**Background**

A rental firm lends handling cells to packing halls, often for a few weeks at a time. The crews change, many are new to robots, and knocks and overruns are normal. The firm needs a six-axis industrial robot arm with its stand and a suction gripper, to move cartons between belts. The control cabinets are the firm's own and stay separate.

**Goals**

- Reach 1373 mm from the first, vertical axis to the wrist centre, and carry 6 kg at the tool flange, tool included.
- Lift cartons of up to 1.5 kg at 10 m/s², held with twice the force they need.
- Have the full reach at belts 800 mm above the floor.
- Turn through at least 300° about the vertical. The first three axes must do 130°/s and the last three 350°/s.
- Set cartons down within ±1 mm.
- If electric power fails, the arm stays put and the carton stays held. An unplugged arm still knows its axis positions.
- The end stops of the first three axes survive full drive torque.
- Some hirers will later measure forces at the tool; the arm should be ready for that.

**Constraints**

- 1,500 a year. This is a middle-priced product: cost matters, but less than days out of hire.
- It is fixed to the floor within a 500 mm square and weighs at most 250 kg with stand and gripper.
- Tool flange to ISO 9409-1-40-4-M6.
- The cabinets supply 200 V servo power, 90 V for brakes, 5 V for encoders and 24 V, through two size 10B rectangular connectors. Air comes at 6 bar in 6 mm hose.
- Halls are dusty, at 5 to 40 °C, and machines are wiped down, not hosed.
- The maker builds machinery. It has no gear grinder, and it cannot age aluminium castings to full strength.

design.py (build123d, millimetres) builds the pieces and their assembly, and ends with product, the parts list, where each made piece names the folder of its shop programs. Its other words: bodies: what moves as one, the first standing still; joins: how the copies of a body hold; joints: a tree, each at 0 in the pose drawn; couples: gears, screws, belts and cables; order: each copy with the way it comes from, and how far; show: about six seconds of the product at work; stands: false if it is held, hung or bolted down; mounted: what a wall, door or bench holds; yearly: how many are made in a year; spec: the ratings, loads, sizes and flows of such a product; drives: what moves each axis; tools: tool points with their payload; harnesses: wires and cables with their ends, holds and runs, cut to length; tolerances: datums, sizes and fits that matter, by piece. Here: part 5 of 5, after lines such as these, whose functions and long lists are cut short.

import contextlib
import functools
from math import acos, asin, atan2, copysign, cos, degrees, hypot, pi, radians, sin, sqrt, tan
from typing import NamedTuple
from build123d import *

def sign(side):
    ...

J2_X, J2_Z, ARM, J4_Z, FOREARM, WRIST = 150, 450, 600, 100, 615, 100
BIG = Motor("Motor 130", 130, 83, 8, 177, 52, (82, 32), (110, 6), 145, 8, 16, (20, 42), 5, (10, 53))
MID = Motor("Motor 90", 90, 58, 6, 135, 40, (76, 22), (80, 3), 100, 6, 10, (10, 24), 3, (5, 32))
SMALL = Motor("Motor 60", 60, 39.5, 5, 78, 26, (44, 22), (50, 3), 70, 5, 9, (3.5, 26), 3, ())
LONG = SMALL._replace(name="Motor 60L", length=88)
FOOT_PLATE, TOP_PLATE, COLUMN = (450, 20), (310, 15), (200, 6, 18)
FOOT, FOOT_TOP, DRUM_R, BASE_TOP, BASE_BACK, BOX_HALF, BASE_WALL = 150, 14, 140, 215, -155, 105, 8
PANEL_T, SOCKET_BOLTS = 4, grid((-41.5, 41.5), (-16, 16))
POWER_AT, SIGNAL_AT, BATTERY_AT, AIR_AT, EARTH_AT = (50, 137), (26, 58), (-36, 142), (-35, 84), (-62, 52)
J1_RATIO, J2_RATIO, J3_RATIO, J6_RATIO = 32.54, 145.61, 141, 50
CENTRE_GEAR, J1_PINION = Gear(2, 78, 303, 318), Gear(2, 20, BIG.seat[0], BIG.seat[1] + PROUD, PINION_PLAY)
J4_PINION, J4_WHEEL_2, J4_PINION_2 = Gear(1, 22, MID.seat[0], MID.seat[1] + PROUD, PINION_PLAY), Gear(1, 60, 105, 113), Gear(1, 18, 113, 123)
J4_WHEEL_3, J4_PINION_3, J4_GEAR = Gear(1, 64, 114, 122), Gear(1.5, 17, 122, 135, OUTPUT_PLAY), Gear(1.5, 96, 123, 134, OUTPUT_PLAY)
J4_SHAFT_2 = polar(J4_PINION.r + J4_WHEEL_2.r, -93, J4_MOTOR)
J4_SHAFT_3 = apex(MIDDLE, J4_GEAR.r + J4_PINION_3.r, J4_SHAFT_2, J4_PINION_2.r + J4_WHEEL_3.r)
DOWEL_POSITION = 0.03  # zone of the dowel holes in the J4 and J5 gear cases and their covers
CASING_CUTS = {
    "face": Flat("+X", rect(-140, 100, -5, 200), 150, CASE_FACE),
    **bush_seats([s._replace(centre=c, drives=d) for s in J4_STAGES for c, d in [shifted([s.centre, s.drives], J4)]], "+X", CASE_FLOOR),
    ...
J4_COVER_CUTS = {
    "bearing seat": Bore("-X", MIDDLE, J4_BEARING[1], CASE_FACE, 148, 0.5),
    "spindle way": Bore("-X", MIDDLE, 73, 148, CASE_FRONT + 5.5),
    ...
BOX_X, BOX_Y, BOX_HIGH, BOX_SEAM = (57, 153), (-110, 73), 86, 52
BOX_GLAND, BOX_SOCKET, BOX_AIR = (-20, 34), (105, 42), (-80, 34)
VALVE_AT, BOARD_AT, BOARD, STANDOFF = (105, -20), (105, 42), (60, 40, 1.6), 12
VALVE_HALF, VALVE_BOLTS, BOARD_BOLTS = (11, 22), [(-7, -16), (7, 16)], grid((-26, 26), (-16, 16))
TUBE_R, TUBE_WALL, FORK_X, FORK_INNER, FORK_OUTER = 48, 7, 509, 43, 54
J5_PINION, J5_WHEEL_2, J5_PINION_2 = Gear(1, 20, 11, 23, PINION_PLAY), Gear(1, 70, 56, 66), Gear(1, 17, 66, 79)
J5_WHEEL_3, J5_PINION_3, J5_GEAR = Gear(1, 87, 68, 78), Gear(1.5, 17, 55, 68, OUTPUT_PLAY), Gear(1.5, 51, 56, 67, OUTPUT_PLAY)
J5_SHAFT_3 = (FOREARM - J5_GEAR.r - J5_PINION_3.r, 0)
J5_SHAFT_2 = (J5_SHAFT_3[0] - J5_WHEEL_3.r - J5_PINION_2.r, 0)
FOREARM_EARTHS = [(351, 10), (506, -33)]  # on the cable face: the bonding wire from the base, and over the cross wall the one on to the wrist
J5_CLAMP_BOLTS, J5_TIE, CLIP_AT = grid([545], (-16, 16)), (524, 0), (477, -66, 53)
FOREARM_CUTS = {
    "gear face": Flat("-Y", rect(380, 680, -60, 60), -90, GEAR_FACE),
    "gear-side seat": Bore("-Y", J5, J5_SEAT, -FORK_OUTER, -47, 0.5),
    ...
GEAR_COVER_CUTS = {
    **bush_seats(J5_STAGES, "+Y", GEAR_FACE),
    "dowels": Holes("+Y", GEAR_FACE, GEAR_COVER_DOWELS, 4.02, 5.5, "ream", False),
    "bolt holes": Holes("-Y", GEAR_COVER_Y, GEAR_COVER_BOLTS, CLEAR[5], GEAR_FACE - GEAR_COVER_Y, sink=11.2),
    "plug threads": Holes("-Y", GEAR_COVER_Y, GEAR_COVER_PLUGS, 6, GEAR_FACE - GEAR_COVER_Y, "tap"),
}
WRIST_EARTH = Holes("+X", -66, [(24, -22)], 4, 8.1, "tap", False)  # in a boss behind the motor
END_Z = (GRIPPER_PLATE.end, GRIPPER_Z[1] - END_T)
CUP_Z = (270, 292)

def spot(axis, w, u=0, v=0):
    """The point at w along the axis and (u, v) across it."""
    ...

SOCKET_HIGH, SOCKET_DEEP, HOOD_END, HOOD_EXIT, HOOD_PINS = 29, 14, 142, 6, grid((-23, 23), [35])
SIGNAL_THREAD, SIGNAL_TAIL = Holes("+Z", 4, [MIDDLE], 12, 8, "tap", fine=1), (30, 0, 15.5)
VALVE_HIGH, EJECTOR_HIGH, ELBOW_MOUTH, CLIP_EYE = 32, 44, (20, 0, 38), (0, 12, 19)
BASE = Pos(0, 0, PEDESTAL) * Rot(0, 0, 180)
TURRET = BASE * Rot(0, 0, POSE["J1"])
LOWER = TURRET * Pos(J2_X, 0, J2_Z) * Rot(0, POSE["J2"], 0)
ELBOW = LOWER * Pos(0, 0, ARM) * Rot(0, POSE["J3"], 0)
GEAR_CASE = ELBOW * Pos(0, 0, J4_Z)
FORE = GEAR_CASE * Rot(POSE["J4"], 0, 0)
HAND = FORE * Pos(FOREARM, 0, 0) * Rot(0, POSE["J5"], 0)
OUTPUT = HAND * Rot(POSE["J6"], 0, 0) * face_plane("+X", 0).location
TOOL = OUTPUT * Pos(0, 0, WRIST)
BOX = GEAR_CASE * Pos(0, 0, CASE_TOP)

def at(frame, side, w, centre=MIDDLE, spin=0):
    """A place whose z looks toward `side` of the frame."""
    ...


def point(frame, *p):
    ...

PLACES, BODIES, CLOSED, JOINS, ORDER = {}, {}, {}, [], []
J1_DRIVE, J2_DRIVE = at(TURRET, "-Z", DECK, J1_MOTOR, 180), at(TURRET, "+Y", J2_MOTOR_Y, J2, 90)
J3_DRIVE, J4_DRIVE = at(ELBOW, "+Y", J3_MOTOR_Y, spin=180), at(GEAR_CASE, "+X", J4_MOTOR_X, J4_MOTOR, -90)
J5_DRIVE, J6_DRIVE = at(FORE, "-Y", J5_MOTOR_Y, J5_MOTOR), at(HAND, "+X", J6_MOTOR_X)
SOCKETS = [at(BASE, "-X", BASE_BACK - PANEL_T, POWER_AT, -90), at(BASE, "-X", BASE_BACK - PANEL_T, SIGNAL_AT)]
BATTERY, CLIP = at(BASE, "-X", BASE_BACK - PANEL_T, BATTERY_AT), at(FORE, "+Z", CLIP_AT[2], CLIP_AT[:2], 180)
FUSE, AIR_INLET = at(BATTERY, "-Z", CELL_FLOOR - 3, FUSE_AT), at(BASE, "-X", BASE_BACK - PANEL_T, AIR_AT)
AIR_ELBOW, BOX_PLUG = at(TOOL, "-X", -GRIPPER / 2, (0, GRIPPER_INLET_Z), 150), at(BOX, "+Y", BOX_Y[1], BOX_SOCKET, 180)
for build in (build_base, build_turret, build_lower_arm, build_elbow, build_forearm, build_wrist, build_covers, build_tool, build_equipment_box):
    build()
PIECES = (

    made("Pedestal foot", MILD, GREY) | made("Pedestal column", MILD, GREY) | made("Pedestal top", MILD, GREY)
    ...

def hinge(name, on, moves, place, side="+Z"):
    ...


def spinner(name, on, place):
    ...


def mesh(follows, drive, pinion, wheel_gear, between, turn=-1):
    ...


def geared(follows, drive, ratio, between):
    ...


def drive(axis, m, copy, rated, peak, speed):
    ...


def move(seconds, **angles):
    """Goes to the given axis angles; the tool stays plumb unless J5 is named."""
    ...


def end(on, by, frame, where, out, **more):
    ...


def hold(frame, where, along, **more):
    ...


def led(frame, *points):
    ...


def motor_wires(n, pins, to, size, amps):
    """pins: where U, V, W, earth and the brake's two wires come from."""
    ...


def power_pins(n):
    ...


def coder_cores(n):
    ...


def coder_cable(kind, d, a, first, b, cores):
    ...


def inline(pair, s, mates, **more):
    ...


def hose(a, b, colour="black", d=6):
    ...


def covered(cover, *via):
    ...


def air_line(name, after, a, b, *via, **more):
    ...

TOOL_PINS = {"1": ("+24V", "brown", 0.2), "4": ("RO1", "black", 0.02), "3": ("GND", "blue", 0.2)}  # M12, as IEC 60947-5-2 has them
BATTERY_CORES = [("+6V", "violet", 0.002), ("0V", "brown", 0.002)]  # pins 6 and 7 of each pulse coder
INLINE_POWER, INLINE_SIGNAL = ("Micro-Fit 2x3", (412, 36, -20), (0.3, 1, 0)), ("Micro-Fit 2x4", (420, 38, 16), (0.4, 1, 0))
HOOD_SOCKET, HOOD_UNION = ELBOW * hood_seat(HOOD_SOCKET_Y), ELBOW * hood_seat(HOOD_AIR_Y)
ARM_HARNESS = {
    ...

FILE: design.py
    "runs": [
        covered("ties", "power", 90, "earth star", 175, *led(BASE, (-45, 22, 14)), "pipe foot"),
        covered("ties", "signal", 200, *led(BASE, (-45, 4, 12)), "pipe foot"),
        ["fuse", 125, "six volts", 150, *led(BASE, (-32, -2, 24)), "pipe foot"],
        ["battery", 120, "zero volts", 160, *led(BASE, (-36, 2, 24)), "pipe foot"],
        ["earth star", 200, *led(BASE, (-100, -5, 58)), "earth"],
        ["earth star", 170, *led(BASE, (-110, -30, 54)), "base earth"],
        ["air in", 205, *led(BASE, (-95, -14, 62), (-35, -5, 18)), "pipe foot"],
        covered("braid", "pipe foot", 362, *led(BASE, (0, 0, 260)), "pipe head"),  # clamped without twist with J1 at 0
        covered("sleeve", "pipe head", 250, *led(TURRET, (-40, -14, 448), (-88, -18, 412), (-104, -62, 400)), "m1"),
        covered("braid", "pipe head", 215, *led(TURRET, (-25, -8, 490)), "e1"),
        covered("sleeve", "pipe head", 240, *led(TURRET, (28, -6, 440), (62, -12, 385), (85, -55, 356)), "m2"),
        covered("braid", "pipe head", 312, *led(TURRET, (30, -10, 455), (62, -22, 432), (76, -60, 405), (78, -120, 385)), "e2"),
        covered("braid", "pipe head", 265, *led(TURRET, (-45, 0, 464), (-96, 8, 405)), "turret clamp"),
        covered("grey conduit 20", "turret clamp", 520, *led(TURRET, (-20, 165, 352), (90, 200, 400), (175, 215, 495)), "lower clamp"),
        covered("ties", "lower clamp", 105, "channel", 262, *led(LOWER, (0, 148, 410)), "upper clamp"),
        ["channel", 62, "arm earth"],
        covered("grey conduit 18", "upper clamp", 445, *led(ELBOW, (-70, 228, 0), (-80, 175, 110)), "elbow clamp"),
        covered("sleeve", "elbow clamp", 165, "m3"),
        covered("braid", "elbow clamp", 190, *led(ELBOW, (-60, -28, 78), (-70, -75, 62)), "e3"),
        covered("sleeve", "elbow clamp", 110, "m4"),
        covered("braid", "elbow clamp", 120, "e4"),
        ["elbow clamp", 130, *led(ELBOW, (-20, -12, 125), (-22, 25, 148)), "tool"],
        ["elbow clamp", 140, *led(ELBOW, (-15, -28, 115), (-18, -12, 145)), "air out"],
        covered("braid", "elbow clamp", 437, *led(ELBOW, (10, -20, 100), (120, 0, 100)), "forearm"),
        *(["forearm", long, plug] for plug, long in (("m5", 65), ("e5", 95), ("m6", 55), ("e6", 60))),
        ["forearm", 82, *led(FORE, (394, 26, 6)), "forearm earth"],
    ],
    "wires": [
        *(w for n, size, amps in ((1, "AWG14", 7.7), (2, "AWG14", 7.7), (3, "AWG20", 3.3), (4, "AWG20", 3.3), (5, "AWG24", 1.9), (6, "AWG24", 1.5))
          for w in motor_wires(n, power_pins(n), f"m{n}", size, amps)),
        *(["PE", "earth star.1", pin, f"{size} flex green-yellow"] for pin, size in (("power.PE", "AWG14"), ("earth.1", "AWG14"), ("base earth.1", "AWG14"), ("arm earth.1", "AWG18"), ("forearm earth.1", "AWG16"))),
        ["+6V", "fuse.1", "six volts.1", "AWG24 flex violet", 0.01], ["0V", "battery.1", "zero volts.1", "AWG24 flex brown", 0.01],
        *([net, f"{splice}.1", f"e{n}.{pin}", f"AWG26 flex {colour}", amps]
          for n in range(1, 7) for pin, splice, (net, colour, amps) in zip((6, 7), ("six volts", "zero volts"), BATTERY_CORES)),
        *([net, f"signal.{31 + k}", f"tool.{pin}", f"AWG24 flex {colour}", amps] for k, (pin, (net, colour, amps)) in enumerate(TOOL_PINS.items())),
    ],
    "cables": [*(coder_cable("2x0.25 + 2x0.08", 3.8, "signal", 5 * (n - 1), f"e{n}", coder_cores(n)) for n in range(1, 7)), hose("air in", "air out", d=4)],
}


def wrist_lead(name, pair, mates, s, to_tie, long, last, **conductors):
    """The J6 motor's own leads run through the hollow J5 pivot, and past the J5 motor on opposite sides; their housings go on after threading."""
    return {"name": name, "after": "J5 cable clamp-1", **conductors,
            "ends": {"arm": inline(pair, 1, mates, fitted_in_place=True), "motor": end("Motor 60 pulse coder-1", "lead", HAND, (-55, 22, 4 * s), (0.5, 1, 0), row="+Z", pitch=1.2)},
            "holds": {"tie": hold(FORE, (J5_TIE[0] - 4 * s, FORK_OUTER + 5.5, 3.5 * s), "+X", tie="J5 cable clamp-1", after="Screw M5x30-4")},
            "runs": [["arm", to_tie, *led(FORE, (435, 58, 25 * s), (470, 58, 25 * s)), "tie", long, *led(FORE, (590, 63, 5 * s), (FOREARM, 46, 4 * s)),
                      *led(HAND, (-22, 33.3, 4 * s)), *last]]}


WRIST_SIGNAL = wrist_lead("Wrist signal", INLINE_SIGNAL, "Arm.e6", 1, 115, 178, [point(HAND, -40, 33.3, 4), "motor"],
                          cables=[coder_cable("6x0.05", 2.5, "arm", 0, "motor", coder_cores(6) + BATTERY_CORES)])
WRIST_POWER = wrist_lead("Wrist power", INLINE_POWER, "Arm.m6", -1, 130, 152, ["fork", 19, "motor"], wires=motor_wires(6, [f"arm.{k + 1}" for k in range(6)], "motor", "AWG24", 1.5))
# The wrist's bonding wire is screwed on while the housing is empty, and lies with the power leads from the tie to the fork
WRIST_POWER["ends"] |= {"forearm": end("Earth screw M4x8-2", "ring M4", FORE, spot("Y", FORK_OUTER, *FOREARM_EARTHS[1]), "+Z", row="+Y"),
                        "wrist": end("Earth screw M4x8-1", "ring M4", HAND, spot("X", WRIST_EARTH.at, *WRIST_EARTH.spots[0]), "+Z", row="+X")}
WRIST_POWER["holds"] |= {"fork": hold(HAND, (-42, 32, -4), "-X", body="wrist")}
WRIST_POWER["runs"] += [["tie", 33, "forearm"], ["fork", 29, "wrist"]]
WRIST_POWER["wires"] += [["PE", "forearm.1", "wrist.1", "AWG18 flex green-yellow"]]
BOX_LEAD = {
    "name": "Box lead",
    "ends": {"arm": end("Signal socket-1", "M12 4", HOOD_SOCKET, (0, 0, -4), "+Z"), "box": end("Signal socket-2", "M12 4", BOX_PLUG, SIGNAL_TAIL, "+X", drawn="Signal plug-1")},
    "runs": [["arm", 270, *led(ELBOW, (-105, 50, 270), (-40, 70, 280)), "box"]],
    "cables": [{"kind": "yellow 3x0.25 sensor cable", "d": 4.5, "from": "arm", "to": "box", "cores": [[net, pin, pin, colour, amps] for pin, (net, colour, amps) in TOOL_PINS.items()]}],
}
BOARD_LEAD = {
    "name": "Board lead", "after": "Valve board-1",
    "ends": {"socket": end("Signal socket-2", "solder", BOX_PLUG, (0, 0, -12), "-Z", row="+X", pitch=2.5), "board": {"board": "Valve board-1", "ref": "J1"}},
    "runs": [covered("twisted", "socket", 85, "board")],
    "wires": [[net, f"socket.{pin}", f"board.{k + 1}", f"AWG24 {colour}", amps] for k, (pin, (net, colour, amps)) in enumerate(TOOL_PINS.items())],
}
VALVE_LEAD = {
    "name": "Valve lead", "after": "Valve board-1",
    "ends": {"board": {"board": "Valve board-1", "ref": "J2"}, "coil": end("Valve-1", "lead", BOX, (*VALVE_AT, STANDOFF + VALVE_HIGH), "+Z", row="+X", pitch=2.5)},
    "runs": [covered("twisted", "board", 80, "coil")],
    "wires": [["+24V", "board.1", "coil.1", "AWG24 red", 0.05], ["COIL", "board.2", "coil.2", "AWG24 black", 0.05]],
}

GRIPPER_AIR = {
    "name": "Gripper air", "after": "Valve board-1",
    "ends": {"valve": end("Valve-1", "fitting", BOX, (VALVE_AT[0] + VALVE_HALF[0], *BOX_GLAND), "+X"), "gripper": end("Air elbow-1", "fitting", AIR_ELBOW, ELBOW_MOUTH, (1, 0, 1))},
    "holds": {"gland": hold(BOX, (BOX_X[1] + 12, *BOX_GLAND), "+X", by="Gland-1"), "clip": hold(CLIP, CLIP_EYE, "+X", by="Conduit clip-1"),
              "conduit end": hold(AIR_ELBOW, (62, 0, 72), (1, 0, 0.7))},
    "runs": [["valve", 49, "gland"], covered("conduit 7", "gland", 470, *led(FORE, (235, -90, 115), (290, -190, 90), (385, -150, 75)), "clip"),
             covered("conduit 7", "clip", 700, *led(FORE, (555, -130, 25), (530, -245, -35), (520, -345, -115), (580, -335, -175), (690, -200, -140)), "conduit end"), ["conduit end", 55, "gripper"]],
    "cables": [hose("valve", "gripper", "white", 4)],
}


def from_controller(name, first, hangs_at, floor_y, long, **conductor):
    """What comes up from the floor to the base; the cores of the two ready-made cables aren't listed"""
    floor = {"by": "open", "at": [hangs_at, floor_y, 12 + FOOT_PLATE[1] * (hangs_at < FOOT_PLATE[0] / 2)], "out": [0, 1, 0]}
    return {"name": name, "ends": {"robot": first, "controller": floor}, "runs": [["robot", long, [hangs_at, floor_y + 170, 650], [hangs_at, floor_y + 130, 120], "controller"]], **conductor}


HARNESSES = [
    ARM_HARNESS, WRIST_POWER, WRIST_SIGNAL, BOX_LEAD, BOARD_LEAD, VALVE_LEAD, GRIPPER_AIR,
    air_line("Box air", "Signal plug-1", end("Air union-2", "fitting", HOOD_UNION, (0, 0, 16), "+Z"), end("Air union-3", "fitting", BOX, (BOX_X[0] - 16, *BOX_AIR), "-X"), 250, *led(ELBOW, (-95, -15, 250), (-35, -62, 258))),
    air_line("Valve air", "Valve board-1", end("Air union-3", "fitting", BOX, (BOX_X[0] + 14, *BOX_AIR), "+X"), end("Valve-1", "fitting", BOX, (VALVE_AT[0], VALVE_AT[1] - VALVE_HALF[1], BOX_AIR[1]), "-Y"), 70, colour="white", d=4),
    air_line("Ejector air", "Air elbow-1", end("Air elbow-1", "fitting", AIR_ELBOW, (0, 0, -8), "-Z"), end("Ejector-1", "fitting", TOOL, (0, 0, END_Z[1] - EJECTOR_HIGH), "-Z"), 100, colour="white", d=4),
    *(from_controller(f"{name} cable", end(f"Socket housing-{k + 1}", "heavy-duty 42", SOCKETS[k], (HOOD_EXIT, 0, HOOD_END), "+Z", drawn=f"Plug hood-{k + 1}", keyed="coding pins"), 350, y, long,
                      cables=[{"kind": f"black robot connection cable, {name.lower()}", "d": d, "from": "robot", "to": "controller"}])
      for k, (name, d, y, long) in enumerate((("Power", 20, -260, 1010), ("Signal", 15, -200, 905)))),
    from_controller("Air supply", end("Air union-1", "fitting", AIR_INLET, (0, 0, 16), "+Z"), 330, -130, 1010, cables=[hose("robot", "controller", "brown")]),
    from_controller("Earth lead", end("Earth screw M5x12-1", "ring M5", BASE, (BASE_BACK - PANEL_T, *EARTH_AT), "-Z", row="-X", after="Earth screw M5x12-1"), 170, -130, 890, wires=[["PE", "robot.1", "controller.1", "6 mm2 green-yellow"]]),
]


def dowelled(holes):
    """Both halves of a gear case hold their two dowel holes to a close position, so that any cover goes on any case."""
    return {"features": [{"at": list(spot(holes.side, holes.at - sign(holes.side) * holes.depth / 2, *p)), "size": "H7", "position": DOWEL_POSITION} for p in holes.spots]}


product = {
    "name": "Six-axis handling arm, 6 kg, 1373 mm reach, on a pedestal with suction gripper",
    "yearly": 1500,
    "pieces": PIECES,
    "bodies": BODIES,
    "joins": JOINS,
    "joints": [
        hinge("J1", "base", "turret", at(TURRET, "+Z", 250)),
        hinge("J2", "turret", "lower arm", at(LOWER, "+Y", 100)),
        hinge("J3", "lower arm", "elbow", at(ELBOW, "+Y", 100)),
        hinge("J4", "elbow", "forearm", at(FORE, "+X", 120)),
        hinge("J5", "forearm", "wrist", HAND, "+Y"),
        hinge("J6", "wrist", "tool", at(OUTPUT, "+Z", 92)),
        spinner("J1 centre gear", "turret", at(TURRET, "+Z", 326)),
        spinner("J1 rotor", "turret", J1_DRIVE),
        spinner("J2 rotor", "turret", J2_DRIVE),
        spinner("J3 rotor", "elbow", J3_DRIVE),
        spinner("J4 third shaft", "elbow", at(GEAR_CASE, "+X", 120, J4_SHAFT_3)),
        spinner("J4 second shaft", "elbow", at(GEAR_CASE, "+X", 120, J4_SHAFT_2)),
        spinner("J4 rotor", "elbow", J4_DRIVE),
        spinner("J5 third shaft", "forearm", at(FORE, "-Y", -67, J5_SHAFT_3)),
        spinner("J5 second shaft", "forearm", at(FORE, "-Y", -67, J5_SHAFT_2)),
        spinner("J5 rotor", "forearm", J5_DRIVE),
        spinner("J6 rotor", "wrist", J6_DRIVE),
    ],
    "couples": [
        geared("J1 centre gear", "J1", -J1_RATIO, ("J1 centre gear", "J1 reducer carrier")),
        mesh("J1 rotor", "J1 centre gear", J1_PINION, CENTRE_GEAR, ("J1 pinion", "J1 centre gear"), 1),
        geared("J2 rotor", "J2", J2_RATIO, ("J2 input gear", "J2 reducer carrier")),
        geared("J3 rotor", "J3", -J3_RATIO, ("J3 input gear", "J3 reducer carrier")),
        mesh("J4 third shaft", "J4", J4_PINION_3, J4_GEAR, ("J4 third shaft", "J4 output gear")),
        mesh("J4 second shaft", "J4 third shaft", J4_PINION_2, J4_WHEEL_3, ("J4 second shaft", "J4 third wheel")),
        mesh("J4 rotor", "J4 second shaft", J4_PINION, J4_WHEEL_2, ("J4 pinion", "J4 second wheel")),
        mesh("J5 third shaft", "J5", J5_PINION_3, J5_GEAR, ("J5 third shaft", "J5 output gear"), 1),
        mesh("J5 second shaft", "J5 third shaft", J5_PINION_2, J5_WHEEL_3, ("J5 second shaft", "J5 third wheel")),
        mesh("J5 rotor", "J5 second shaft", J5_PINION, J5_WHEEL_2, ("J5 pinion", "J5 second wheel")),
        geared("J6 rotor", "J6", -J6_RATIO, ("Wave generator", "Flexspline")),
    ],
    # Torques are those of the motors (three times rated at peak) through their gearing, or the limit of the reducer or the teeth where that is less.
    "drives": [drive("J1", BIG, 1, 400, 1200, 150), drive("J2", BIG, 2, 495, 1480, 160), drive("J3", MID, 2, 167, 412, 170),
               drive("J4", MID, 1, 60, 150, 400), drive("J5", LONG, 1, 31, 45, 400), drive("J6", SMALL, 1, 14, 40, 500)],
    "tools": [{"on": "Suction cup-1", "at": point(TOOL, 0, 0, CUP_Z[1]), "payload_kg": 6}],
    "tolerances": {"Elbow casing": dowelled(CASING_CUTS["dowels"]), "J4 cover": dowelled(J4_COVER_CUTS["dowels"]),
                   "Forearm": dowelled(FOREARM_CUTS["dowels"]), "Gear cover": dowelled(GEAR_COVER_CUTS["dowels"])},
    "harnesses": HARNESSES,
    "order": ORDER,
    "show": [move(0.7, J2=22, J3=-27), move(1.4, J1=-110, J2=22, J3=-27, J6=135), move(0.8, J1=-110, J2=55, J3=-15, J6=135),
             move(1.2, J1=-20, J2=0, J3=-20, J4=120, J5=-50, J6=0), move(1.2, J2=22, J3=-27), move(0.7)],
    "stands": False,
    "mounted": ["Pedestal foot-1"],
    # The arm's 138 kg, with an estimate of 68 for the pedestal and 6 for tool and equipment box.
    "spec": {"grams": 138000 + 68000 + 6000,
             # The way from cup to ejector, which is under 0.8 bar of vacuum, not pressure
             "flows": [{"of": "air", "bar": 1, "in": point(TOOL, 0, 0, CUP_Z[0] + 4), "out": point(TOOL, 11, 0, END_Z[1] - 24), "bore": 3}]},
}
